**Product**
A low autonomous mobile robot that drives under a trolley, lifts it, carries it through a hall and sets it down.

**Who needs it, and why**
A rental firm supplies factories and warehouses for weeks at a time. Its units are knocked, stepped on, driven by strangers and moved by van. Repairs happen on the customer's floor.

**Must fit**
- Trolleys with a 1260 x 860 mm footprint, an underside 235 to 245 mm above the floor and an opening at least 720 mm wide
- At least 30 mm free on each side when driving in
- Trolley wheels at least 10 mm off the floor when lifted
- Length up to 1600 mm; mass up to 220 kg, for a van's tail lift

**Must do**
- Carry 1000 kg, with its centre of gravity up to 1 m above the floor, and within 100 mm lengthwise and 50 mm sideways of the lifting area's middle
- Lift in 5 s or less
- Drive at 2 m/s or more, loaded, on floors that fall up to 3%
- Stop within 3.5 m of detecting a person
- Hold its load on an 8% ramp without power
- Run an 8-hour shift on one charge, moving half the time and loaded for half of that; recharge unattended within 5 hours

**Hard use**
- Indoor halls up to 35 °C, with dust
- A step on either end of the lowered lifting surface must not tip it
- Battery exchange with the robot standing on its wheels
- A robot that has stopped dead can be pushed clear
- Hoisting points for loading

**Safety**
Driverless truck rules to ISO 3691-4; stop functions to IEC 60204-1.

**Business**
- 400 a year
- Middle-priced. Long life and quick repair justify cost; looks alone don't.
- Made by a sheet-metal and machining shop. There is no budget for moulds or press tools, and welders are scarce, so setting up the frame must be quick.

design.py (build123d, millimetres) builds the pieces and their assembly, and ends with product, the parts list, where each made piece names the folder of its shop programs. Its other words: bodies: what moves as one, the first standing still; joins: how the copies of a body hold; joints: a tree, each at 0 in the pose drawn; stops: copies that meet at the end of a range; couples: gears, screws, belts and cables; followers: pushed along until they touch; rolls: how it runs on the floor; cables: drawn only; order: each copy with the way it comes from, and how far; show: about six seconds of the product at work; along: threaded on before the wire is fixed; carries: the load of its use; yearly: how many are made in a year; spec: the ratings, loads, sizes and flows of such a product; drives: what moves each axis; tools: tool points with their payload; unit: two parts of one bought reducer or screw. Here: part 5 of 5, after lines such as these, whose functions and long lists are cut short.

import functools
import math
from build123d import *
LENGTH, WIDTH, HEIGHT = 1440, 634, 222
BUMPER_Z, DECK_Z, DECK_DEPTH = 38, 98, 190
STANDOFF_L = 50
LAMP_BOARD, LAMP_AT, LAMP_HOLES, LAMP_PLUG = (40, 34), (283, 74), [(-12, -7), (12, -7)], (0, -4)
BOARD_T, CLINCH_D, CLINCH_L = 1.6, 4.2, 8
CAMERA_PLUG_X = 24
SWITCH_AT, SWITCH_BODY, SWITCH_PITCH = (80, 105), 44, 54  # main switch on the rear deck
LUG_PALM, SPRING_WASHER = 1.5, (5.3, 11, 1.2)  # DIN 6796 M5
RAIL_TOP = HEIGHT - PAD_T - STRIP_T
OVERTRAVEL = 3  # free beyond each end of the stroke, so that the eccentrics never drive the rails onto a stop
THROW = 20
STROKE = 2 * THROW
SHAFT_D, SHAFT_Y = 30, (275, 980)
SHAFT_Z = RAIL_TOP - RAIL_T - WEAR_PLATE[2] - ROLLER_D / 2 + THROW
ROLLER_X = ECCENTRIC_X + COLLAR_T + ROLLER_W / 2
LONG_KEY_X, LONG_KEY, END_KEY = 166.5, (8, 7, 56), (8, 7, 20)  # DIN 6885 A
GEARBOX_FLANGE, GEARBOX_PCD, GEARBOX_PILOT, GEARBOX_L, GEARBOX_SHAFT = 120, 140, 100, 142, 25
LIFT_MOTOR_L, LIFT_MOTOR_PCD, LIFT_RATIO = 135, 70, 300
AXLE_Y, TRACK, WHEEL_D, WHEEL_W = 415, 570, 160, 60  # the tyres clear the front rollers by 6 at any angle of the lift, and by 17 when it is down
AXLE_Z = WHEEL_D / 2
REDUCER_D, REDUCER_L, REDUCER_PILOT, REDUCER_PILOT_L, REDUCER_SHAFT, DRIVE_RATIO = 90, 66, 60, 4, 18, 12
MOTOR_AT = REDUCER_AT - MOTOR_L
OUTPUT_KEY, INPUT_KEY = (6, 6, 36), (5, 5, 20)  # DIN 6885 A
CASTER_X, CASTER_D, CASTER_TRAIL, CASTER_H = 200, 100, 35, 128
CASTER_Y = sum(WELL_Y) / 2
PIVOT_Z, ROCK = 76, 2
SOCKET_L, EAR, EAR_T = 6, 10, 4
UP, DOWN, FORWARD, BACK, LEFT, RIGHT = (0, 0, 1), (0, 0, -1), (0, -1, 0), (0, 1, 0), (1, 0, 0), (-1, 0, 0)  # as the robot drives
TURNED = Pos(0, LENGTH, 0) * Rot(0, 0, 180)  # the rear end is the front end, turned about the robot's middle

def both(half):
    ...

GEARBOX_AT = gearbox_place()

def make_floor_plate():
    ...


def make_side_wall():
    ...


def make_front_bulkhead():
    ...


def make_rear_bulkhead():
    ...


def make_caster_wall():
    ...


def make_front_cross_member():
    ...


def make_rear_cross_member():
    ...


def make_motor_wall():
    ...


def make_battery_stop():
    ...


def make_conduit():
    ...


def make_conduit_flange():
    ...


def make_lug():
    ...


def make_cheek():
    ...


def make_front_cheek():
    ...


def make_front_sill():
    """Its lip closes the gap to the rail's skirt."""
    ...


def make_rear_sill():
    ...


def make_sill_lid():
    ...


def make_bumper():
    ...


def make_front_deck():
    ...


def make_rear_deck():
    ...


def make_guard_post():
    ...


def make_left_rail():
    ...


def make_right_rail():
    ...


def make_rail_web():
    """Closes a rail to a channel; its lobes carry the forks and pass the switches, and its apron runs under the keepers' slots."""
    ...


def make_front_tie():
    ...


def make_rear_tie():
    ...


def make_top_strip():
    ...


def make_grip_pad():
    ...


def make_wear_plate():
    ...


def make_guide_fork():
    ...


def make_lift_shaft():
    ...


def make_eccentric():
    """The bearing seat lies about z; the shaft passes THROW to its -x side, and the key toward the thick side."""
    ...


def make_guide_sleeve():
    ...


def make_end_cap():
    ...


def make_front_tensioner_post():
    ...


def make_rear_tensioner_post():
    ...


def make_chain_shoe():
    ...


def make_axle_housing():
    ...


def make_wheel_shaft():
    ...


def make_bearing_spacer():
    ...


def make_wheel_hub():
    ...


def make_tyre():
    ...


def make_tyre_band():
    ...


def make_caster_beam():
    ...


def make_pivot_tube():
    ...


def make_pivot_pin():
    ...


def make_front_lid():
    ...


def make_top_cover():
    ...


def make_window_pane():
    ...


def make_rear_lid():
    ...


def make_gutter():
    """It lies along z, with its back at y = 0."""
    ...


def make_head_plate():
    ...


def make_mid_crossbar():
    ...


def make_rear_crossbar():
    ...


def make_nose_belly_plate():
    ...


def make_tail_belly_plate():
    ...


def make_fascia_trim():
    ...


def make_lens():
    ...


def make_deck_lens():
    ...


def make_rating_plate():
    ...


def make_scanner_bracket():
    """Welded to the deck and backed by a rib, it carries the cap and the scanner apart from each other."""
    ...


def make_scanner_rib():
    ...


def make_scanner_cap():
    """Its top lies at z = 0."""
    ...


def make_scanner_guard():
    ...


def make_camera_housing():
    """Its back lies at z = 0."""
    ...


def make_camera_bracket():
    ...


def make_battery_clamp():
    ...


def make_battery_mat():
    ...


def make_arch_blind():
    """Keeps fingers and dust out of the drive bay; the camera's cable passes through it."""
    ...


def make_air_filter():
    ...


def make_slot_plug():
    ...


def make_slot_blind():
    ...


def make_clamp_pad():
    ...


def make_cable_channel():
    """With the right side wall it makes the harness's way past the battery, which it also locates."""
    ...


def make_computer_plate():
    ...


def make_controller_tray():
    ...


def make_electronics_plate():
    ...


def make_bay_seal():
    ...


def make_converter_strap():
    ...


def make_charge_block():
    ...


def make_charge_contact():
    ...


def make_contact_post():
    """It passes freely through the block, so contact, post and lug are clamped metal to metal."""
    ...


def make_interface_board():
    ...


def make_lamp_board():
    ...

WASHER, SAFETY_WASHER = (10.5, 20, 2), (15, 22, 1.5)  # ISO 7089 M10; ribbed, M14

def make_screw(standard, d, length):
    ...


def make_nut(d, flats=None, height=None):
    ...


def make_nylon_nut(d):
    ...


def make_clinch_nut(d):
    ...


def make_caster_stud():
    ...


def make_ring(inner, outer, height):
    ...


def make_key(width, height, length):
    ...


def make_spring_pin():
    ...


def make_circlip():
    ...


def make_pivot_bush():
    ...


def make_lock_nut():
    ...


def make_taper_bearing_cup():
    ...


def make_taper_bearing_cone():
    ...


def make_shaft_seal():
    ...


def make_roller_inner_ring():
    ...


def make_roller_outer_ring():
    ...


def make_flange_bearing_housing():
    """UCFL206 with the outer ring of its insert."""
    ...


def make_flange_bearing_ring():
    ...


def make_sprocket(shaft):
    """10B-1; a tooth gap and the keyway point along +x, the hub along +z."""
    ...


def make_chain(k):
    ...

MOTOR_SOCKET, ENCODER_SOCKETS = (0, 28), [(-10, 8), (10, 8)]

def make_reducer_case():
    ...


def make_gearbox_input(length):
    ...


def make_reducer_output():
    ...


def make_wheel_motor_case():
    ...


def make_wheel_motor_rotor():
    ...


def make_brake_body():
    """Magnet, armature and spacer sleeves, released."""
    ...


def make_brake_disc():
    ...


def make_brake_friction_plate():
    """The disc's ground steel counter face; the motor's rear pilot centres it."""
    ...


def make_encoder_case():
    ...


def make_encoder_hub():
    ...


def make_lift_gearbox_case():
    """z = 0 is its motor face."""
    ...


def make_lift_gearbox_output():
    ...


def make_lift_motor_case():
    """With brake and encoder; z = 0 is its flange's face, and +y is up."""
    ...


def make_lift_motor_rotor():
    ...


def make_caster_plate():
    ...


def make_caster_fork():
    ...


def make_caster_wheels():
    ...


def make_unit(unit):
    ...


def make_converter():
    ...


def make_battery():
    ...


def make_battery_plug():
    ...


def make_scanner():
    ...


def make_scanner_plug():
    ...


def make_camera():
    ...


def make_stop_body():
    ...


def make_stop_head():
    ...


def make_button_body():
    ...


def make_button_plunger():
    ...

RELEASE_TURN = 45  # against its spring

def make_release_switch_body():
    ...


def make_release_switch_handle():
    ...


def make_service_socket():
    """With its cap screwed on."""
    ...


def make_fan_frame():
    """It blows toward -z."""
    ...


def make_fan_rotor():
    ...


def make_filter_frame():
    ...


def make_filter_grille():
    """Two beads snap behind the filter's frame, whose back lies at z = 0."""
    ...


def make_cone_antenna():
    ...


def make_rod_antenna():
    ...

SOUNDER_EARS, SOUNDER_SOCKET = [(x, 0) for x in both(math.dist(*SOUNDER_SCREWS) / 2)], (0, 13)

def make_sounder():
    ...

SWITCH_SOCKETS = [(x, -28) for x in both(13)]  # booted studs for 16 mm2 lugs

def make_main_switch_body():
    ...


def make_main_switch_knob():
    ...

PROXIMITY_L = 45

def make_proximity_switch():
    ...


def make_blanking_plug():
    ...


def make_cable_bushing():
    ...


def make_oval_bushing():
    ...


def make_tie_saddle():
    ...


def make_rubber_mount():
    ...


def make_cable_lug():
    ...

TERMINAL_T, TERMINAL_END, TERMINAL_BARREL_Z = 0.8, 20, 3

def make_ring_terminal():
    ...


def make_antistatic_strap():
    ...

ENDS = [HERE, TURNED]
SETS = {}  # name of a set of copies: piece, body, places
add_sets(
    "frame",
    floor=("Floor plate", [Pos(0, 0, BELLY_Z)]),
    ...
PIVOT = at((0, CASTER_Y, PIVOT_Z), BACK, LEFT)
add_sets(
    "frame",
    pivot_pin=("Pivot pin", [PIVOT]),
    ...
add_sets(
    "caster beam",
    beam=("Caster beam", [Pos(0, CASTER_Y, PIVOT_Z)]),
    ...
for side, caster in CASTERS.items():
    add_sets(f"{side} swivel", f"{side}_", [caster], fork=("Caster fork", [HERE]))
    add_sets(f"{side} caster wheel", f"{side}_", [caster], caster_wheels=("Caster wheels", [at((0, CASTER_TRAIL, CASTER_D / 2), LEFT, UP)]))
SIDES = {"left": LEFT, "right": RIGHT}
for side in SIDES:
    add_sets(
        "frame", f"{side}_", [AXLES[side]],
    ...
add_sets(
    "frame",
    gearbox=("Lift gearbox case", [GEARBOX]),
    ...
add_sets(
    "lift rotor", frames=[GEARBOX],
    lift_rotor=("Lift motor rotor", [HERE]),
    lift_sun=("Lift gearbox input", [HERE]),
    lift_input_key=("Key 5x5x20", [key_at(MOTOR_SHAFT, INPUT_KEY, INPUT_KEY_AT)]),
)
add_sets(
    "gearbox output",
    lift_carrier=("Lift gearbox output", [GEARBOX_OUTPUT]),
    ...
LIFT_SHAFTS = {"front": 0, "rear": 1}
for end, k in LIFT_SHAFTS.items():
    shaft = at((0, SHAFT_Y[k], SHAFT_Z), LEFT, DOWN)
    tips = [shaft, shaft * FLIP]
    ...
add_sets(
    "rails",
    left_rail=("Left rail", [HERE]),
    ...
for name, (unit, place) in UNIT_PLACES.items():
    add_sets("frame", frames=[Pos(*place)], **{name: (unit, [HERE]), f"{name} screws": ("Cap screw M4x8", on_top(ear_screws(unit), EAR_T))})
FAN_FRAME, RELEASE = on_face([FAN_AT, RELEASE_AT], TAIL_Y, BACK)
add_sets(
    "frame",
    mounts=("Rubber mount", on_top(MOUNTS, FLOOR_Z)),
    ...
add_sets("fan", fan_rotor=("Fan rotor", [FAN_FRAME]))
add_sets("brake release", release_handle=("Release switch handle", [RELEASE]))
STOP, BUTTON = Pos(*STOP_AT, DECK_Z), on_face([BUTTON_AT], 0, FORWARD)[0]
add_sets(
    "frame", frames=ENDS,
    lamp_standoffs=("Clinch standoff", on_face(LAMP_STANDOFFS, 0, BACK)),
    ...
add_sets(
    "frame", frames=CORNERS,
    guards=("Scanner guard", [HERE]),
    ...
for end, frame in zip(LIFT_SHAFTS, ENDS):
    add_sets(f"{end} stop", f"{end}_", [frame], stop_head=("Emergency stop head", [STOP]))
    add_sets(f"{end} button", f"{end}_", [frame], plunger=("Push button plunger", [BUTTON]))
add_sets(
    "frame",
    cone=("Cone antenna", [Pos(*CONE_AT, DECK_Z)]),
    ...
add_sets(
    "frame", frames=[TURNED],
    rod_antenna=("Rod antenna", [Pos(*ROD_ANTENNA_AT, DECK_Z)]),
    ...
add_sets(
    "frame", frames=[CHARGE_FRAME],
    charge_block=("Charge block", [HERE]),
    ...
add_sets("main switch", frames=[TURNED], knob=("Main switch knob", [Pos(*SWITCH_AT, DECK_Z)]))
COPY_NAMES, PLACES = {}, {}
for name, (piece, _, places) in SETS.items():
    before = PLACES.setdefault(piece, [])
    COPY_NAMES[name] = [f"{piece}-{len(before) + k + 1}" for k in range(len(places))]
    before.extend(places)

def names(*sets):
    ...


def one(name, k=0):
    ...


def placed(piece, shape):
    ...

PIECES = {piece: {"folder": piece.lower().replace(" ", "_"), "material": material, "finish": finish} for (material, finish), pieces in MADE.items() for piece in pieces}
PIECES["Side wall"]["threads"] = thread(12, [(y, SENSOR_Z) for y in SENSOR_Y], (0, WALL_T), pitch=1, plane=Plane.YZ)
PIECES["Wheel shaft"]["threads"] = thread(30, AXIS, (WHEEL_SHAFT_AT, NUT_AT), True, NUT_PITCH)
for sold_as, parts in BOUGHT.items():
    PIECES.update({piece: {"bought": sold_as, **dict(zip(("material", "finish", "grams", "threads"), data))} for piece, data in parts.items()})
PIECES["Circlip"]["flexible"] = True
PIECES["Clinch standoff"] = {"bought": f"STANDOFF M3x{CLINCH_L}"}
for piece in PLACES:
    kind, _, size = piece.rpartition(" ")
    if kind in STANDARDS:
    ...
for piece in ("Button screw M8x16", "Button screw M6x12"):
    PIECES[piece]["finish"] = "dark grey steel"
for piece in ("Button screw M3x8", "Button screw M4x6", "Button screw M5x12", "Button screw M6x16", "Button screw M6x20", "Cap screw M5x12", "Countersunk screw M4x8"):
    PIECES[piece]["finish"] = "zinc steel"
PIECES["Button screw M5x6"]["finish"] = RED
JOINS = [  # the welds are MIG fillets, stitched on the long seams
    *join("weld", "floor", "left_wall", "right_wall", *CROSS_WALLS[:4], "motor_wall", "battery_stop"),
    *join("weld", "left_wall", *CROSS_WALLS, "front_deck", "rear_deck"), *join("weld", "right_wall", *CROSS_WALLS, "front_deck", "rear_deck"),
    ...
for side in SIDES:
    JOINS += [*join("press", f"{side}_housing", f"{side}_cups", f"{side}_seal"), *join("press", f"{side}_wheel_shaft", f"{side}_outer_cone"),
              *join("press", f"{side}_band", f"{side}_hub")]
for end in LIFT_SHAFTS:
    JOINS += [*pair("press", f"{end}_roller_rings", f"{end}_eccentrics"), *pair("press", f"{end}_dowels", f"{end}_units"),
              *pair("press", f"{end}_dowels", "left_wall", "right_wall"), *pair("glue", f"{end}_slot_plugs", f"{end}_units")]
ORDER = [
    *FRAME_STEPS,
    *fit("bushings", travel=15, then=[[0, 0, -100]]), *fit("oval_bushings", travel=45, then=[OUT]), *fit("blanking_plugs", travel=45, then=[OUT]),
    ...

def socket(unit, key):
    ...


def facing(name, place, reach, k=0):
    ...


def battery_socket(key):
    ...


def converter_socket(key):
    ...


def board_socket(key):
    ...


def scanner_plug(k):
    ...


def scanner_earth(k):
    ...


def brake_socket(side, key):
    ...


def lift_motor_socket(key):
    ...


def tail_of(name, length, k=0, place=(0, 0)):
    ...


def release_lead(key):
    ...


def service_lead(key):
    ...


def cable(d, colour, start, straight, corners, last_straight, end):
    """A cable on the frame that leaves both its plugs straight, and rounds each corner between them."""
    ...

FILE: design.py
# Rails of supply
#   48 V, 100 A peak: battery, fuse, main switch, drive contactor, bus block.
#   Charging, 35 A: contacts, charge contactor, diode, 50 A fuse, main switch. The diode keeps the contacts dead even if that contactor welds.
#   24 V, 12.5 A: converter, fed ahead of the drive contactor through a 10 A fuse, to the 24 V block.  12 V, 8 A: computer supply.
#   The service socket takes a 15 A charger straight to the diode, which revives a flat battery and the converter, and an outside 24 V for the 24 V block.
#   Blade fuses: 40 A for each wheel controller and 15 A for the lift's in the bus block, 5 A for each load in the 24 V block.
# Loads, their drivers and cables
#   Wheel motors (18 A, 50 A peak) and lift motor (10 A): one servo controller each, orange cables.
#   Brakes (24 V, 0.8 A each): brake output of their servo controller, black. Commutation encoders and the lift's absolute encoder: its feedback input, green.
#   The release switch frees both wheel brakes only while it is held, so that the robot can be pushed. Its 24 V is a safe output of the safety controller, yellow,
#   which is on only while both emergency stops are out, the torque is off and the wheels run under 0.3 m/s. Two more cores of that cable report the switch.
#   Safety encoder channels, scanners, emergency stops, start buttons, both lift switches and the drive contactor's feedback: inputs of the safety controller, yellow.
#   It picks the scanners' fields by speed and lift, holds the drive contactor's coil, and feeds each servo controller its 24 V and safe torque off, yellow.
#   Scanners and emergency stops brake in stages (IEC 60204-1, category 1): the motors ramp down at 1 m/s2, 2.4 m from 2.2 m/s, then torque and contactor drop
#   and the brakes close. If the ramp or the 24 V fails they close at once, and 2 x 48 N m stop the full load in the same way.
#   The scanners don't see a wedge along each flank, so it holds the tail's sideways speed to 0.3 m/s, and the sounder warns of each turn.
#   Lamps, sounder, fan, and the charge contactor's coil and feedback: interface board, black. The fan keeps the air inside within 15 K of the hall's.
#   Camera and inertial sensor: the computer's USB, black. Scanners' data, safety controller and radio: network switch, green.
# The harness runs along the right side wall, below both lift shafts and beside the battery, so that all three lift out freely.
CABLES = [
    # 48 V, 16 mm2 single cores
    cable(7, "red", battery_socket("plus"), 23, [(-190, 936, 90)], 17, socket("fuse", "in")),
    cable(7, "red", socket("fuse", "out"), 31, [(-105, 1000, 80), (-82, 1041, 64), (-80, 1255, 63)], 5, facing("main_switch", SWITCH_SOCKETS[0], SWITCH_BODY / 2)),
    cable(7, "red", facing("main_switch", SWITCH_SOCKETS[1], SWITCH_BODY / 2), 4, [(-85, 1115, 73), (-80, 1035, 70), (-120, 1035, 105)], 26, socket("drive contactor", "line")),
    cable(7, "red", socket("drive contactor", "load"), 10, [(-180, 1020, 112)], 38, socket("bus block", 2)),
    cable(7, "blue", battery_socket("minus"), 16, [(-205, 905, 85), (-195, 1025, 120)], 38, socket("bus block", 0)),
    # charging, 10 mm2; the service socket and the converter's feed, 2.5 mm2
    cable(6, "red", facing("cable_lugs", (0, 7), 25, 0), 288, [(-55, 1048, 50), (-115, 995, 65), (-170, 945, 100)], 25, socket("charge contactor", "load")),
    cable(6, "red", socket("charge contactor", "line"), 14, [(-148, 930, 107)], 14, socket("charge diode", "in")),
    cable(6, "red", socket("charge diode", "out"), 8, [(-85, 903, 101), (-105, 955, 101), (-100, 962, 76)], 8, socket("charge fuse", "in")),
    cable(6, "red", socket("charge fuse", "out"), 14, [(-104, 990, 95)], 26, socket("drive contactor", "charge")),
    cable(6, "blue", facing("cable_lugs", (0, 7), 25, 1), 13, [(-70, 1255, 65), (-70, 1055, 65), (-70, 1030, 80), (-95, 1042, 125), (-150, 1048, 195), (-190, 1050, 183)],
          11, socket("bus block", 1)),
    cable(4, "red", service_lead("plus"), 24, [(10, 1145, 180), (5, 1115, 195), (-15, 1090, 195), (-70, 1060, 188), (-80, 1030, 155), (-80, 1035, 130), (-100, 1015, 110)],
          14, socket("charge contactor", "charge")),
    cable(4, "blue", service_lead("minus"), 9, [(85, 1175, 160), (-130, 1155, 160), (-150, 1070, 192)], 11, socket("bus block", 4)),
    cable(4, "red", socket("drive contactor", "tap"), 14, [(-110, 1035, 95), (-105, 1040, 75), (-60, 1045, 40), (70, 1043, 40)], 22, socket("converter fuse", "in")),
    cable(4, "red", socket("converter fuse", "out"), 9, [(90, 1015, 120), (85, 1058, 165)], 5, converter_socket("plus")),
    cable(4, "blue", converter_socket("minus"), 16, [(10, 1075, 178), (-130, 1070, 172)], 19, socket("bus block", 7)),
    # 48 V to the servo controllers, 2 x 4 mm2
    cable(9, "orange", socket("bus block", 6), 20, [(-185, 1028, 145), (-205, 1022, 125), (-210, 1003, 85), (-211, 945, 72), (-215, 765, 84), (-217, 590, 140), (-217, 460, 170),
          (-190, 380, 165), (-140, 350, 170), (10, 307, 145)], 18, socket("left controller", "power")),
    cable(9, "orange", socket("bus block", 3), 19, [(-140, 1040, 195), (-150, 1034, 140), (-205, 1035, 90), (-215, 965, 60), (-226, 790, 80), (-215, 735, 107), (-205, 705, 105),
          (-205, 540, 155), (-212, 470, 177), (-210, 425, 180), (-220, 370, 140), (-180, 360, 120), (-128, 315, 146)], 25, socket("right controller", "power")),
    cable(9, "orange", socket("bus block", 5), 6, [(-160, 1075, 180), (-165, 1040, 170), (-154, 1025, 150), (-150, 1025, 115), (-120, 930, 75), (-100, 900, 65), (-70, 900, 55)],
          15, socket("lift controller", "power")),
    # motors, brakes and commutation encoders
    cable(7, "orange", socket("left controller", "motor"), 31, [(120, 330, 120)], 16, facing("left_motor", MOTOR_SOCKET, 43)),
    cable(4, "black", socket("left controller", "brake"), 16, [(75, 335, 145)], 13, brake_socket("left", "controller")),
    cable(4, "green", socket("left controller", "encoder"), 18, [(65, 345, 125)], 12, facing("left_encoder", ENCODER_SOCKETS[0], 35)),
    cable(7, "orange", socket("right controller", "motor"), 35, [], 23, facing("right_motor", MOTOR_SOCKET, 43)),
    cable(4, "black", socket("right controller", "brake"), 25, [], 18, brake_socket("right", "controller")),
    cable(4, "green", socket("right controller", "encoder"), 17, [(-10, 330, 135)], 8, facing("right_encoder", ENCODER_SOCKETS[1], 35)),
    cable(7, "orange", socket("lift controller", "motor"), 29, [(10, 920, 80), (-30, 890, 170)], 25, lift_motor_socket("motor")),
    cable(4, "black", socket("lift controller", "brake"), 13, [(-85, 885, 155)], 21, lift_motor_socket("brake")),
    cable(4, "green", socket("lift controller", "encoder"), 13, [(-85, 895, 150)], 20, lift_motor_socket("encoder")),
    # 24 V and 12 V
    cable(5, "grey", converter_socket("out"), 20, [], 21, socket("24 V block", 0)),
    cable(4, "grey", service_lead("24 V"), 6, [(160, 1150, 165), (180, 1080, 170)], 20, socket("24 V block", 4)),
    cable(4, "grey", socket("24 V block", 3), 21, [(40, 1070, 170)], 19, socket("safety controller", 17)),
    cable(3, "grey", socket("24 V block", 6), 18, [(175, 1085, 180), (160, 1150, 175), (130, 1165, 165), (-60, 1170, 165), (-85, 1205, 170), (-110, 1220, 175)],
          9, board_socket("supply")),
    cable(5, "grey", socket("24 V block", 1), 25, [(-28, 1060, 177), (-97, 1012, 109), (-210, 835, 63), (-205, 667, 101), (-205, 477, 168), (-170, 450, 190)],
          19, socket("computer supply", "in")),
    cable(4, "grey", socket("computer supply", "computer"), 25, [(-75, 340, 155)], 8, socket("computer", "supply")),
    cable(4, "grey", socket("computer supply", "switch"), 20, [(-135, 380, 185), (-95, 345, 145), (125, 345, 145)], 7, socket("switch", "supply")),
    cable(4, "grey", socket("computer supply", "radio"), 18, [(-175, 373, 185)], 7, socket("radio", "supply")),
    # brake release, fed only through the stop circuit
    cable(4, "yellow", socket("safety controller", 16), 8, [(-5, 1065, 192), (8, 1095, 165), (10, 1145, 170)], 7, release_lead("safe output")),
    cable(3, "black", release_lead("left"), 6, [(9, 1140, 175), (9, 1100, 170), (-10, 1075, 163), (-140, 1082, 163), (-175, 1050, 158), (-203, 1042, 130), (-210, 1050, 85),
          (-209, 1000, 52), (-210, 820, 50), (-200, 525, 140), (-211, 400, 155), (-155, 345, 150), (-95, 335, 140), (-50, 335, 145)], 11, brake_socket("left", "release")),
    cable(3, "black", release_lead("right"), 8, [(-5, 1170, 160), (-125, 1165, 160), (-140, 1140, 175), (-150, 1100, 175), (-170, 1065, 175), (-170, 1047, 156),
          (-195, 1046, 130), (-217, 1033, 100), (-215, 1000, 45), (-215, 805, 48), (-215, 520, 140), (-205, 470, 133), (-95, 365, 130), (-45, 350, 90)],
          4, brake_socket("right", "release")),
    # stop circuit
    cable(4, "yellow", socket("safety controller", 9), 20, [(-145, 1042, 160), (-155, 1045, 138), (-200, 1040, 88), (-207, 990, 33), (-220, 965, 42), (-220, 780, 48),
          (-200, 765, 53), (-200, 660, 100), (-195, 495, 160), (-205, 485, 160), (-205, 380, 160), (-165, 335, 145), (-90, 335, 145), (-70, 330, 150), (5, 325, 150),
          (45, 335, 160)], 18, socket("left controller", "safety")),
    cable(4, "yellow", socket("safety controller", 0), 14, [(-134, 1049, 165), (-203, 1045, 95), (-215, 995, 50), (-215, 835, 52), (-211, 700, 90), (-210, 470, 165),
          (-170, 420, 175), (-84, 338, 175)], 15, socket("right controller", "safety")),
    cable(4, "yellow", socket("safety controller", 6), 12, [(-65, 1045, 156), (-75, 1040, 120), (-42, 930, 60)], 18, socket("lift controller", "safety")),
    cable(4, "yellow", socket("safety controller", 10), 12, [(-167, 1040, 157), (-215, 1043, 90), (-220, 1005, 50), (-220, 840, 50), (-212, 685, 89), (-212, 540, 138),
          (-195, 365, 150), (-80, 340, 140)], 14, facing("left_encoder", ENCODER_SOCKETS[1], 35)),
    cable(4, "yellow", socket("safety controller", 1), 9, [(-100, 1042, 155), (-105, 1020, 120), (-165, 930, 115), (-217, 815, 65), (-218, 730, 80), (-220, 525, 145),
          (-200, 370, 132), (-75, 340, 130)], 15, facing("right_encoder", ENCODER_SOCKETS[0], 35)),
    cable(5, "yellow", socket("safety controller", 11), 34, [(-125, 1015, 115), (-205, 920, 97), (-210, 772, 88), (-195, 755, 97), (-196, 717, 56), (-225, 490, 140),
          (-215, 405, 140), (-215, 285, 35), (-145, 203, 35), (90, 210, 35), (155, 205, 60)], 10, scanner_plug(0)),
    cable(5, "yellow", socket("safety controller", 5), 25, [(-81, 1040, 150), (-80, 1040, 130), (-75, 1040, 60), (-85, 1255, 55)], 18, scanner_plug(2)),
    cable(4, "yellow", socket("safety controller", 12), 8, [(-80, 1050, 165), (-90, 1045, 106), (-110, 1045, 40), (-194, 1045, 40), (-225, 850, 40), (-225, 585, 130),
          (-222, 410, 160), (-225, 290, 40), (-210, 235, 50), (-205, 185, 65), (-210, 115, 60)], 16, tail_of("stops", 22, 0)),
    cable(4, "yellow", socket("safety controller", 8), 13, [(40, 1060, 170), (55, 1045, 150), (80, 1040, 65), (80, 1255, 65), (190, 1390, 50)], 14, tail_of("stops", 22, 1)),
    cable(4, "yellow", socket("safety controller", 2), 10, [(-95, 1040, 155), (-95, 1040, 135), (-110, 1015, 95), (-155, 965, 85), (-165, 935, 85), (-205, 895, 75),
          (-210, 865, 55), (-205, 780, 60), (-195, 760, 55), (-200, 698, 55), (-195, 525, 145), (-210, 500, 145), (-210, 395, 145), (-215, 300, 65), (-210, 130, 69),
          (-140, 55, 50)], 15, tail_of("buttons", 34, 0)),
    cable(4, "yellow", socket("safety controller", 7), 10, [(15, 1050, 165), (80, 1043, 70), (77, 1325, 70)], 4, tail_of("buttons", 34, 1)),
    cable(4, "yellow", socket("safety controller", 3), 27, [(-128, 1020, 115)], 15, socket("drive contactor", "coil")),
    cable(3, "yellow", socket("safety controller", 4), 29, [(-95, 1035, 138)], 6, socket("drive contactor", "feedback")),
    cable(3, "yellow", socket("safety controller", 14), 7, [(-80, 1045, 160), (-100, 1018, 120), (-165, 895, 120)], 9, tail_of("lift_switches", PROXIMITY_L, 0)),

    cable(3, "yellow", socket("safety controller", 15), 6, [(-70, 1035, 160), (-80, 1035, 151), (-120, 1015, 120), (-180, 890, 120)],
          10, tail_of("lift_switches", PROXIMITY_L, 1)),
    # each scanner's functional earth, to a bare spot on its deck
    cable(3, "green", facing("earth_terminals", (0, TERMINAL_BARREL_Z), TERMINAL_END, 0), 7, [(0, 50, 50), (120, 50, 50), (180, 120, 65)], 14, scanner_earth(0)),
    cable(3, "green", facing("earth_terminals", (0, TERMINAL_BARREL_Z), TERMINAL_END, 1), 6, [(-10, 1390, 50), (-110, 1390, 49), (-195, 1300, 75)], 11, scanner_earth(1)),
    # CAN
    cable(4, "violet", socket("computer", "can"), 12, [], 14, socket("left controller", "can in")),
    cable(4, "violet", socket("left controller", "can out"), 17, [(45, 340, 161)], 18, socket("right controller", "can in")),
    cable(4, "violet", socket("right controller", "can out"), 17, [(-65, 340, 170), (-203, 470, 177), (-195, 633, 115), (-195, 670, 95), (-205, 795, 65)],
          14, socket("lift controller", "can in")),
    cable(3, "violet", socket("lift controller", "can out"), 9, [(-10, 930, 50), (-75, 1033, 125), (-75, 1040, 160), (-115, 1085, 195), (-135, 1120, 195), (-130, 1170, 170)],
          19, board_socket("can in")),
    cable(3, "violet", board_socket("can out"), 20, [(-113, 1210, 181), (-140, 1165, 165), (-140, 1090, 168), (-150, 1048, 170), (-165, 1015, 120), (-175, 890, 115)],
          7, battery_socket("can")),
    # Ethernet, USB and antennas
    cable(5, "green", socket("computer", "network"), 22, [(75, 305, 120)], 11, socket("switch", "computer")),
    cable(5, "green", socket("switch", "radio"), 20, [], 20, socket("radio", "network")),
    cable(5, "green", socket("switch", "safety"), 12, [(95, 340, 145), (-100, 340, 145), (-165, 345, 160), (-221, 385, 162), (-225, 475, 170), (-205, 550, 165), (-198, 585, 145),
          (-198, 670, 101), (-204, 810, 68), (-180, 895, 110), (-80, 1019, 115), (-74, 1020, 135)], 21, socket("safety controller", 13)),
    cable(5, "green", socket("switch", "front"), 22, [(145, 225, 100), (145, 195, 80)], 10, scanner_plug(1)),
    cable(5, "green", socket("switch", "rear"), 18, [(55, 330, 120), (-20, 335, 171), (-165, 460, 170), (-202, 470, 150), (-205, 515, 150), (-205, 560, 120), (-205, 790, 50),
          (-205, 865, 50), (-200, 920, 83), (-90, 1040, 70), (-90, 1275, 65)], 6, scanner_plug(3)),
    cable(4, "black", socket("computer", "camera"), 14, [], 70, tail_of("camera", SOCKET_L, place=(CAMERA_PLUG_X, 0))),
    cable(3, "black", socket("computer", "inertial"), 12, [(-55, 330, 115)], 8, socket("inertial sensor", "data")),
    cable(3, "black", socket("radio", "front"), 16, [(-205, 190, 70)], 12, tail_of("cone", 12)),
    cable(3, "black", socket("radio", "rear"), 8, [(-170, 335, 145), (-205, 370, 150), (-225, 528, 150), (-230, 875, 48), (-221, 970, 45), (-205, 1045, 35), (65, 1044, 35),
          (80, 1045, 60), (80, 1250, 60)], 12, tail_of("rod_antenna", 12)),
    # the interface board's lamps, sounder, fan and charge contactor
    cable(3, "black", board_socket("front left"), 11, [(-55, 1195, 177), (-120, 1160, 164), (-150, 1130, 172), (-150, 1050, 165), (-196, 1045, 110), (-215, 1045, 85),
          (-210, 1000, 45), (-214, 805, 45), (-206, 710, 80), (-220, 420, 155), (-220, 290, 40), (-190, 205, 40), (105, 205, 40), (145, 200, 60)],
          6, tail_of("lamp_boards", 0, 0, LAMP_PLUG)),
    cable(3, "black", board_socket("front right"), 8, [(-41, 1215, 177), (-50, 1200, 170), (-140, 1136, 170), (-140, 1128, 170), (-160, 1075, 160), (-175, 1065, 175),
          (-179, 1038, 150), (-220, 1035, 85), (-220, 1000, 55), (-220, 835, 55), (-225, 760, 75), (-205, 640, 115), (-231, 535, 153), (-215, 410, 160), (-215, 305, 60),
          (-210, 105, 65)], 6, tail_of("lamp_boards", 0, 1, LAMP_PLUG)),
    cable(3, "black", board_socket("rear left"), 12, [(5, 1135, 177), (5, 1100, 188), (45, 1050, 157), (82, 1044, 75), (85, 1080, 65), (85, 1250, 65)],
          7, tail_of("lamp_boards", 0, 3, LAMP_PLUG)),
    cable(3, "black", board_socket("rear right"), 13, [(8, 1170, 175), (8, 1090, 182), (-55, 1050, 159), (-75, 1043, 120), (-75, 1045, 70), (-75, 1260, 58)],
          7, tail_of("lamp_boards", 0, 2, LAMP_PLUG)),
    cable(3, "black", board_socket("sounder"), 10, [(-5, 1210, 178), (-135, 1140, 175), (-145, 1110, 180), (-145, 1090, 160), (-180, 1050, 159), (-196, 1049, 138),
          (-225, 995, 56), (-225, 850, 50), (-220, 820, 70), (-203, 785, 80), (-200, 720, 95), (-195, 575, 152), (-196, 520, 157), (-204, 495, 155), (-205, 445, 155),
          (-205, 405, 145), (-210, 395, 140), (-208, 295, 50), (-200, 130, 65)], 14, tail_of("sounder", 24, place=SOUNDER_SOCKET)),
    cable(3, "black", board_socket("fan"), 21, [], 17, tail_of("fan", 0)),
    cable(3, "black", board_socket("charge"), 8, [(5, 1215, 175), (5, 1185, 165), (5, 1095, 180), (-5, 1078, 188), (-64, 1042, 159), (-85, 1045, 130), (-90, 1010, 105)],
          11, socket("charge contactor", "coil")),
    cable(3, "black", board_socket("feedback"), 16, [(-95, 1170, 175), (-135, 1140, 180), (-135, 1065, 170), (-130, 1045, 152), (-130, 1015, 120), (-130, 920, 101)],
          5, socket("charge contactor", "feedback")),
]


if __name__ == "__main__":
    assembly = Compound(children=[
        *placed("Floor plate", make_floor_plate()),  # Floor plate
        *placed("Side wall", make_side_wall()),  # Side wall
        *placed("Front bulkhead", make_front_bulkhead()),  # Front bulkhead
        *placed("Rear bulkhead", make_rear_bulkhead()),  # Rear bulkhead
        *placed("Caster wall", make_caster_wall()),  # Caster wall
        *placed("Front cross member", make_front_cross_member()),  # Front cross member
        *placed("Rear cross member", make_rear_cross_member()),  # Rear cross member
        *placed("Motor wall", make_motor_wall()),  # Motor wall
        *placed("Battery stop", make_battery_stop()),  # Battery stop
        *placed("Conduit", make_conduit()),  # Conduit
        *placed("Conduit flange", make_conduit_flange()),  # Conduit flange
        *placed("Lug", make_lug()),  # Lug
        *placed("Cheek", make_cheek()),  # Cheek
        *placed("Front cheek", make_front_cheek()),  # Front cheek
        *placed("Front sill", make_front_sill()),  # Front sill
        *placed("Rear sill", make_rear_sill()),  # Rear sill
        *placed("Sill lid", make_sill_lid()),  # Sill lid
        *placed("Bumper", make_bumper()),  # Bumper
        *placed("Front deck", make_front_deck()),  # Front deck
        *placed("Rear deck", make_rear_deck()),  # Rear deck
        *placed("Guard post", make_guard_post()),  # Guard post
        *placed("Pivot pin", make_pivot_pin()),  # Pivot pin
        *placed("Caster beam", make_caster_beam()),  # Caster beam
        *placed("Pivot tube", make_pivot_tube()),  # Pivot tube
        *placed("Axle housing", make_axle_housing()),  # Axle housing
        *placed("Wheel shaft", make_wheel_shaft()),  # Wheel shaft
        *placed("Bearing spacer", make_bearing_spacer()),  # Bearing spacer
        *placed("Wheel hub", make_wheel_hub()),  # Wheel hub
        *placed("Tyre", make_tyre()),  # Tyre
        *placed("Tyre band", make_tyre_band()),  # Tyre band
        *placed("Front tensioner post", make_front_tensioner_post()),  # Front tensioner post
        *placed("Rear tensioner post", make_rear_tensioner_post()),  # Rear tensioner post
        *placed("Chain shoe", make_chain_shoe()),  # Chain shoe
        *placed("Lift shaft", make_lift_shaft()),  # Lift shaft
        *placed("Guide sleeve", make_guide_sleeve()),  # Guide sleeve
        *placed("Eccentric", make_eccentric()),  # Eccentric
        *placed("End cap", make_end_cap()),  # End cap
        *placed("Left rail", make_left_rail()),  # Left rail
        *placed("Right rail", make_right_rail()),  # Right rail
        *placed("Rail web", make_rail_web()),  # Rail web
        *placed("Front tie", make_front_tie()),  # Front tie
        *placed("Rear tie", make_rear_tie()),  # Rear tie
        *placed("Top strip", make_top_strip()),  # Top strip
        *placed("Grip pad", make_grip_pad()),  # Grip pad
        *placed("Wear plate", make_wear_plate()),  # Wear plate
        *placed("Guide fork", make_guide_fork()),  # Guide fork
        *placed("Computer plate", make_computer_plate()),  # Computer plate
        *placed("Controller tray", make_controller_tray()),  # Controller tray
        *placed("Electronics plate", make_electronics_plate()),  # Electronics plate
        *placed("Interface board", make_interface_board()),  # Interface board
        *placed("Converter strap", make_converter_strap()),  # Converter strap
        *placed("Battery mat", make_battery_mat()),  # Battery mat
        *placed("Battery clamp", make_battery_clamp()),  # Battery clamp
        *placed("Cable channel", make_cable_channel()),  # Cable channel
        *placed("Clamp pad", make_clamp_pad()),  # Clamp pad
        *placed("Arch blind", make_arch_blind()),  # Arch blind
        *placed("Air filter", make_air_filter()),  # Air filter
        *placed("Slot plug", make_slot_plug()),  # Slot plug
        *placed("Slot blind", make_slot_blind()),  # Slot blind
        *placed("Lamp board", make_lamp_board()),  # Lamp board
        *placed("Lens", make_lens()),  # Lens
        *placed("Deck lens", make_deck_lens()),  # Deck lens
        *placed("Fascia trim", make_fascia_trim()),  # Fascia trim
        *placed("Scanner guard", make_scanner_guard()),  # Scanner guard
        *placed("Scanner bracket", make_scanner_bracket()),  # Scanner bracket
        *placed("Scanner rib", make_scanner_rib()),  # Scanner rib
        *placed("Scanner cap", make_scanner_cap()),  # Scanner cap
        *placed("Camera bracket", make_camera_bracket()),  # Camera bracket
        *placed("Camera housing", make_camera_housing()),  # Camera housing
        *placed("Rating plate", make_rating_plate()),  # Rating plate
        *placed("Nose belly plate", make_nose_belly_plate()),  # Nose belly plate
        *placed("Head plate", make_head_plate()),  # Head plate
        *placed("Mid crossbar", make_mid_crossbar()),  # Mid crossbar
        *placed("Rear crossbar", make_rear_crossbar()),  # Rear crossbar
        *placed("Gutter", make_gutter()),  # Gutter
        *placed("Front lid", make_front_lid()),  # Front lid
        *placed("Top cover", make_top_cover()),  # Top cover
        *placed("Window pane", make_window_pane()),  # Window pane
        *placed("Rear lid", make_rear_lid()),  # Rear lid
        *placed("Tail belly plate", make_tail_belly_plate()),  # Tail belly plate
        *placed("Charge block", make_charge_block()),  # Charge block
        *placed("Charge contact", make_charge_contact()),  # Charge contact
        *placed("Contact post", make_contact_post()),  # Contact post
        *placed("Cable bushing", make_cable_bushing()),  # Cable bushing
        *placed("Oval bushing", make_oval_bushing()),  # Oval bushing
        *placed("Tie saddle", make_tie_saddle()),  # Tie saddle
        *placed("Circlip", make_circlip()),  # Circlip
        *placed("Antistatic strap", make_antistatic_strap()),  # Antistatic strap
        *placed("Pivot bush", make_pivot_bush()),  # Pivot bush
        *placed("Caster plate", make_caster_plate()),  # Caster plate
        *placed("Caster stud", make_caster_stud()),  # Caster stud
        *placed("Caster fork", make_caster_fork()),  # Caster fork
        *placed("Caster wheels", make_caster_wheels()),  # Caster wheels
        *placed("Taper bearing cup", make_taper_bearing_cup()),  # Taper bearing cup
        *placed("Shaft seal", make_shaft_seal()),  # Shaft seal
        *placed("Wheel gearbox case", make_reducer_case()),  # Wheel gearbox case
        *placed("Wheel motor stator", make_wheel_motor_case()),  # Wheel motor stator
        *placed("Brake magnet", make_brake_body()),  # Brake magnet
        *placed("Brake friction plate", make_brake_friction_plate()),  # Brake friction plate
        *placed("Encoder case", make_encoder_case()),  # Encoder case
        *placed("Taper bearing cone", make_taper_bearing_cone()),  # Taper bearing cone
        *placed("Bearing lock nut", make_lock_nut()),  # Bearing lock nut
        *placed("Wheel gearbox output", make_reducer_output()),  # Wheel gearbox output
        *placed("Wheel motor rotor", make_wheel_motor_rotor()),  # Wheel motor rotor
        *placed("Wheel gearbox input", make_gearbox_input(34.5)),  # Wheel gearbox input
        *placed("Brake disc", make_brake_disc()),  # Brake disc
        *placed("Encoder disc", make_encoder_hub()),  # Encoder disc
        *placed("Lift gearbox case", make_lift_gearbox_case()),  # Lift gearbox case
        *placed("Lift motor stator", make_lift_motor_case()),  # Lift motor stator
        *placed("Proximity switch", make_proximity_switch()),  # Proximity switch
        *placed("Blanking plug", make_blanking_plug()),  # Blanking plug
        *placed("Lift motor rotor", make_lift_motor_rotor()),  # Lift motor rotor
        *placed("Lift gearbox input", make_gearbox_input(79.5)),  # Lift gearbox input
        *placed("Lift gearbox output", make_lift_gearbox_output()),  # Lift gearbox output
        *placed("Drive sprocket", make_sprocket(GEARBOX_SHAFT)),  # Drive sprocket
        *placed("Flange bearing housing", make_flange_bearing_housing()),  # Flange bearing housing
        *placed("Safety washer", make_ring(*SAFETY_WASHER)),  # Safety washer
        *placed("Spring pin", make_spring_pin()),  # Spring pin
        *placed("Front chain", make_chain(0)),  # Front chain
        *placed("Shaft sprocket", make_sprocket(SHAFT_D)),  # Shaft sprocket
        *placed("Flange bearing inner ring", make_flange_bearing_ring()),  # Flange bearing inner ring
        *placed("Roller inner ring", make_roller_inner_ring()),  # Roller inner ring
        *placed("Roller outer ring", make_roller_outer_ring()),  # Roller outer ring
        *placed("Rear chain", make_chain(1)),  # Rear chain
        *placed("Servo controller", make_unit("Servo controller")),  # Servo controller
        *placed("Computer supply", make_unit("Computer supply")),  # Computer supply
        *placed("Computer", make_unit("Computer")),  # Computer
        *placed("Network switch", make_unit("Network switch")),  # Network switch
        *placed("Radio", make_unit("Radio")),  # Radio
        *placed("Inertial sensor", make_unit("Inertial sensor")),  # Inertial sensor
        *placed("Contactor", make_unit("Contactor")),  # Contactor
        *placed("Fuse holder", make_unit("Fuse holder")),  # Fuse holder
        *placed("Branch fuse holder", make_unit("Branch fuse holder")),  # Branch fuse holder
        *placed("Charge fuse holder", make_unit("Charge fuse holder")),  # Charge fuse holder
        *placed("Charge diode", make_unit("Charge diode")),  # Charge diode
        *placed("Distribution block", make_unit("Distribution block")),  # Distribution block
        *placed("Safety controller", make_unit("Safety controller")),  # Safety controller
        *placed("Rubber mount", make_rubber_mount()),  # Rubber mount
        *placed("Converter", make_converter()),  # Converter
        *placed("Battery", make_battery()),  # Battery
        *placed("Battery plug", make_battery_plug()),  # Battery plug
        *placed("Fan frame", make_fan_frame()),  # Fan frame
        *placed("Fan rotor", make_fan_rotor()),  # Fan rotor
        *placed("Filter frame", make_filter_frame()),  # Filter frame
        *placed("Filter grille", make_filter_grille()),  # Filter grille
        *placed("Bay seal", make_bay_seal()),  # Bay seal
        *placed("Release switch body", make_release_switch_body()),  # Release switch body
        *placed("Release switch handle", make_release_switch_handle()),  # Release switch handle
        *placed("Service socket", make_service_socket()),  # Service socket
        *placed("Emergency stop body", make_stop_body()),  # Emergency stop body
        *placed("Push button body", make_button_body()),  # Push button body
        *placed("Ring terminal", make_ring_terminal()),  # Ring terminal
        *placed("Safety scanner", make_scanner()),  # Safety scanner
        *placed("Scanner plug", make_scanner_plug()),  # Scanner plug
        *placed("Emergency stop head", make_stop_head()),  # Emergency stop head
        *placed("Push button plunger", make_button_plunger()),  # Push button plunger
        *placed("Cone antenna", make_cone_antenna()),  # Cone antenna
        *placed("Sounder", make_sounder()),  # Sounder
        *placed("Depth camera", make_camera()),  # Depth camera
        *placed("Rod antenna", make_rod_antenna()),  # Rod antenna
        *placed("Main switch body", make_main_switch_body()),  # Main switch body
        *placed("Cable lug", make_cable_lug()),  # Cable lug
        *placed("Conical spring washer", make_ring(*SPRING_WASHER)),  # Conical spring washer
        *placed("Main switch knob", make_main_switch_knob()),  # Main switch knob
        *placed("Clinch nut M5", make_clinch_nut(5)),  # Clinch nut M5
        *placed("Clinch nut M4", make_clinch_nut(4)),  # Clinch nut M4
        *placed("Nut M5", make_nut(5)),  # Nut M5
        *placed("Nut M10", make_nut(10)),  # Nut M10
        *placed("Key 6x6x36", make_key(*OUTPUT_KEY)),  # Key 6x6x36
        *placed("Key 5x5x20", make_key(*INPUT_KEY)),  # Key 5x5x20
        *placed("Washer M10", make_ring(*WASHER)),  # Washer M10
        *placed("Thin nut M12x1", make_nut(12, 18, 6)),  # Thin nut M12x1
        *placed("Key 8x7x56", make_key(*LONG_KEY)),  # Key 8x7x56
        *placed("Nut M14", make_nut(14)),  # Nut M14
        *placed("Key 8x7x20", make_key(*END_KEY)),  # Key 8x7x20
        *placed("Clinch standoff", make_ring(3, CLINCH_D, CLINCH_L)),  # Clinch standoff
        *placed("Nylon nut M8", make_nylon_nut(8)),  # Nylon nut M8
        *placed("Nylon nut M6", make_nylon_nut(6)),  # Nylon nut M6
        *placed("Panel nut M16x1", make_nut(16, 19, 2.5)),  # Panel nut M16x1
        *placed("Panel nut M22x1", make_nut(22, 25, 3)),  # Panel nut M22x1
        *placed("Nylon nut M5", make_nylon_nut(5)),  # Nylon nut M5
        *placed("Hexagon standoff", make_nut(5, 8, STANDOFF_L)),  # Hexagon standoff
        *placed("Set screw M3x3", make_screw(4026, 3, 3)),  # Set screw M3x3
        *placed("Set screw M6x6", make_screw(4026, 6, 6)),  # Set screw M6x6
        *placed("Set screw M6x10", make_screw(4026, 6, 10)),  # Set screw M6x10
        *placed("Cap screw M3x25", make_screw(4762, 3, 25)),  # Cap screw M3x25
        *placed("Cap screw M4x8", make_screw(4762, 4, 8)),  # Cap screw M4x8
        *placed("Cap screw M5x12", make_screw(4762, 5, 12)),  # Cap screw M5x12
        *placed("Cap screw M5x20", make_screw(4762, 5, 20)),  # Cap screw M5x20
        *placed("Cap screw M5x60", make_screw(4762, 5, 60)),  # Cap screw M5x60
        *placed("Cap screw M5x70", make_screw(4762, 5, 70)),  # Cap screw M5x70
        *placed("Cap screw M5x80", make_screw(4762, 5, 80)),  # Cap screw M5x80
        *placed("Cap screw M8x16", make_screw(4762, 8, 16)),  # Cap screw M8x16
        *placed("Cap screw M8x20", make_screw(4762, 8, 20)),  # Cap screw M8x20
        *placed("Cap screw M10x20", make_screw(4762, 10, 20)),  # Cap screw M10x20
        *placed("Cap screw M14x35", make_screw(4762, 14, 35)),  # Cap screw M14x35
        *placed("Button screw M3x8", make_screw(7380, 3, 8)),  # Button screw M3x8
        *placed("Button screw M4x6", make_screw(7380, 4, 6)),  # Button screw M4x6
        *placed("Button screw M4x12", make_screw(7380, 4, 12)),  # Button screw M4x12
        *placed("Button screw M5x6", make_screw(7380, 5, 6)),  # Button screw M5x6
        *placed("Button screw M5x8", make_screw(7380, 5, 8)),  # Button screw M5x8
        *placed("Button screw M5x12", make_screw(7380, 5, 12)),  # Button screw M5x12
        *placed("Button screw M5x20", make_screw(7380, 5, 20)),  # Button screw M5x20
        *placed("Button screw M6x12", make_screw(7380, 6, 12)),  # Button screw M6x12
        *placed("Button screw M6x16", make_screw(7380, 6, 16)),  # Button screw M6x16
        *placed("Button screw M6x20", make_screw(7380, 6, 20)),  # Button screw M6x20
        *placed("Button screw M8x16", make_screw(7380, 8, 16)),  # Button screw M8x16
        *placed("Button screw M10x25", make_screw(7380, 10, 25)),  # Button screw M10x25
        *placed("Countersunk screw M4x8", make_screw(10642, 4, 8)),  # Countersunk screw M4x8
        *placed("Countersunk screw M4x35", make_screw(10642, 4, 35)),  # Countersunk screw M4x35
        *placed("Countersunk screw M5x25", make_screw(10642, 5, 25)),  # Countersunk screw M5x25
        *placed("Countersunk screw M5x40", make_screw(10642, 5, 40)),  # Countersunk screw M5x40
        *placed("Countersunk screw M6x16", make_screw(10642, 6, 16)),  # Countersunk screw M6x16
        *placed("Countersunk screw M8x25", make_screw(10642, 8, 25)),  # Countersunk screw M8x25
    ])


def hinge(name, on, place, axis, span=None, moves=None, **more):
    return {"name": name, "type": "hinge", "on": on, "moves": moves or name, "at": list(place), "axis": list(axis), **({"range": list(span)} if span else {}), **more}


def slide(name, place, axis, travel, **more):
    return {"name": name, "type": "slide", "on": "frame", "moves": name, "at": list(place), "axis": list(axis), "range": [0, travel], **more}


BODIES = {}
for name, (_, body, _) in SETS.items():
    BODIES.setdefault(body, []).extend(COPY_NAMES[name])

GEARBOX_AXIS = (0, GEARBOX_AT.X, GEARBOX_AT.Y)
JOINTS = [
    hinge("lift", "frame", GEARBOX_AXIS, RIGHT, (0, 180), moves="gearbox output"),
    hinge("lift rotor", "frame", GEARBOX_AXIS, RIGHT),
    slide("rails", (0, sum(SHAFT_Y) / 2, RAIL_TOP), UP, STROKE + OVERTRAVEL),  # the eccentrics give the stroke; the keepers stop rails that are pulled higher
    hinge("caster beam", "frame", PIVOT.position, BACK, both(ROCK), holds_by="load"),  # it rocks where the floor is uneven
    hinge("main switch", "frame", (TURNED * Pos(*SWITCH_AT, DECK_Z)).position, UP, (0, 90), holds_by=names("main_switch", "knob")),  # by its own detent
    hinge("brake release", "frame", RELEASE.position, BACK, (0, RELEASE_TURN), holds_by=names("release", "release_handle")),  # its own spring returns it
    hinge("fan", "frame", FAN_FRAME.position, BACK),
]
for side, way in SIDES.items():
    JOINTS += [hinge(f"{side} wheel", "frame", (way[0] * TRACK / 2, AXLE_Y, AXLE_Z), LEFT), hinge(f"{side} rotor", "frame", (way[0] * MOTOR_AT, AXLE_Y, AXLE_Z), LEFT),
               hinge(f"{side} swivel", "caster beam", (way[0] * CASTER_X, CASTER_Y, CASTER_H), UP),
               hinge(f"{side} caster wheel", f"{side} swivel", (way[0] * CASTER_X, CASTER_Y + CASTER_TRAIL, CASTER_D / 2), LEFT)]
for end, k in LIFT_SHAFTS.items():
    JOINTS += [hinge(f"{end} shaft", "frame", (0, SHAFT_Y[k], SHAFT_Z), RIGHT),
               *[hinge(f"{end} {side} roller", f"{end} shaft", (way[0] * ROLLER_X, SHAFT_Y[k], SHAFT_Z - THROW), RIGHT) for side, way in SIDES.items()],
               slide(f"{end} stop", (ENDS[k] * STOP).position, DOWN, 4, holds_by=[one("stops", k), one(f"{end}_stop_head")]),  # it latches, and a twist frees it
               slide(f"{end} button", (ENDS[k] * BUTTON).position, (BACK, FORWARD)[k], 2,
                     holds_by=[one("buttons", k), one(f"{end}_plunger")])]  # its own spring returns it

# The load's centre of gravity lies at most 1000 above the floor, and within 100 lengthwise and 50 sideways of the tool point; the rating plate says so.
PAYLOAD, LIFT_TORQUE = 1000, 250
LOAD = round(PAYLOAD * 9.81)
product = {
    "name": "Low underride mobile robot, 1000 kg",
    "yearly": 400,
    "pieces": PIECES,
    "bodies": BODIES,
    "joins": JOINS,
    "joints": JOINTS,
    "stops": [{"joint": "caster beam", "at": -ROCK, "between": names("beam", "left_wall")}, {"joint": "caster beam", "at": ROCK, "between": names("beam", "right_wall")}],
    "couples": [
        *[{"follows": f"{side} rotor", "drive": f"{side} wheel", "ratio": DRIVE_RATIO, "between": names(f"{side}_sun", f"{side}_carrier"), "unit": True} for side in SIDES],
        {"follows": "lift rotor", "drive": "lift", "ratio": LIFT_RATIO, "between": names("lift_sun", "lift_carrier"), "unit": True},
        *[{"follows": f"{end} shaft", "drive": "lift", "between": [one(f"{end}_sprocket"), one("drive_sprockets", k)], "ratio": 1, "belt": one(f"{end}_chain")} for end,
          k in LIFT_SHAFTS.items()],
    ],
    "followers": [{"joint": "rails", "between": [one("wear_plates"), one("front_left_roller")], "toward": -1}],
    "rolls": {"along": list(FORWARD), "wheels": [*[[f"{side} wheel", one(f"{side}_tyre")] for side in SIDES],
                                                 *[[f"{side} caster wheel", one(f"{side}_caster_wheels")] for side in SIDES]]},
    "drives": [
        *[{"joint": f"{side} wheel", "by": names(f"{side}_motor", f"{side}_rotor"), "rated": 27, "peak": 75, "speed": 1575, "brake": True} for side in SIDES],
        {"joint": "lift", "by": names("lift_motor", "lift_rotor"), "rated": LIFT_TORQUE, "peak": 400, "speed": 60, "brake": True},
    ],
    "tools": [{"on": one("pads"), "at": [0, sum(SHAFT_Y) / 2, HEIGHT], "payload_kg": PAYLOAD}],  # the load spans all four pads, so its middle lies between the rails
    "cables": CABLES,  # the smaller plugs, and the ties that hold the cables to the saddles, the tray and the channel, aren't drawn
    "order": ORDER,
    "show": [
        {"move": {"roll": 500}, "seconds": 1.5},
        {"move": {"lift": 180}, "seconds": 2},
        {"move": {"roll": 1100}, "seconds": 1.5},
        {"move": {"lift": 0}, "seconds": 2},
        {"move": {"roll": 700, "left swivel": 180, "right swivel": -180}, "seconds": 1.5},
    ],
    "carries": [{"on": names("pads"), "newtons": LOAD}],
    "spec": {"grams": 175000, "size": [WIDTH, LENGTH, HEIGHT], "volts": 48, "watts": 1900, "run_hours": 8,
             "work": [{"drive": "lift", "by": "motor", "out": "rails", "travel": STROKE, "newtons": LOAD, "rated": 1000 * LIFT_TORQUE}]},
}
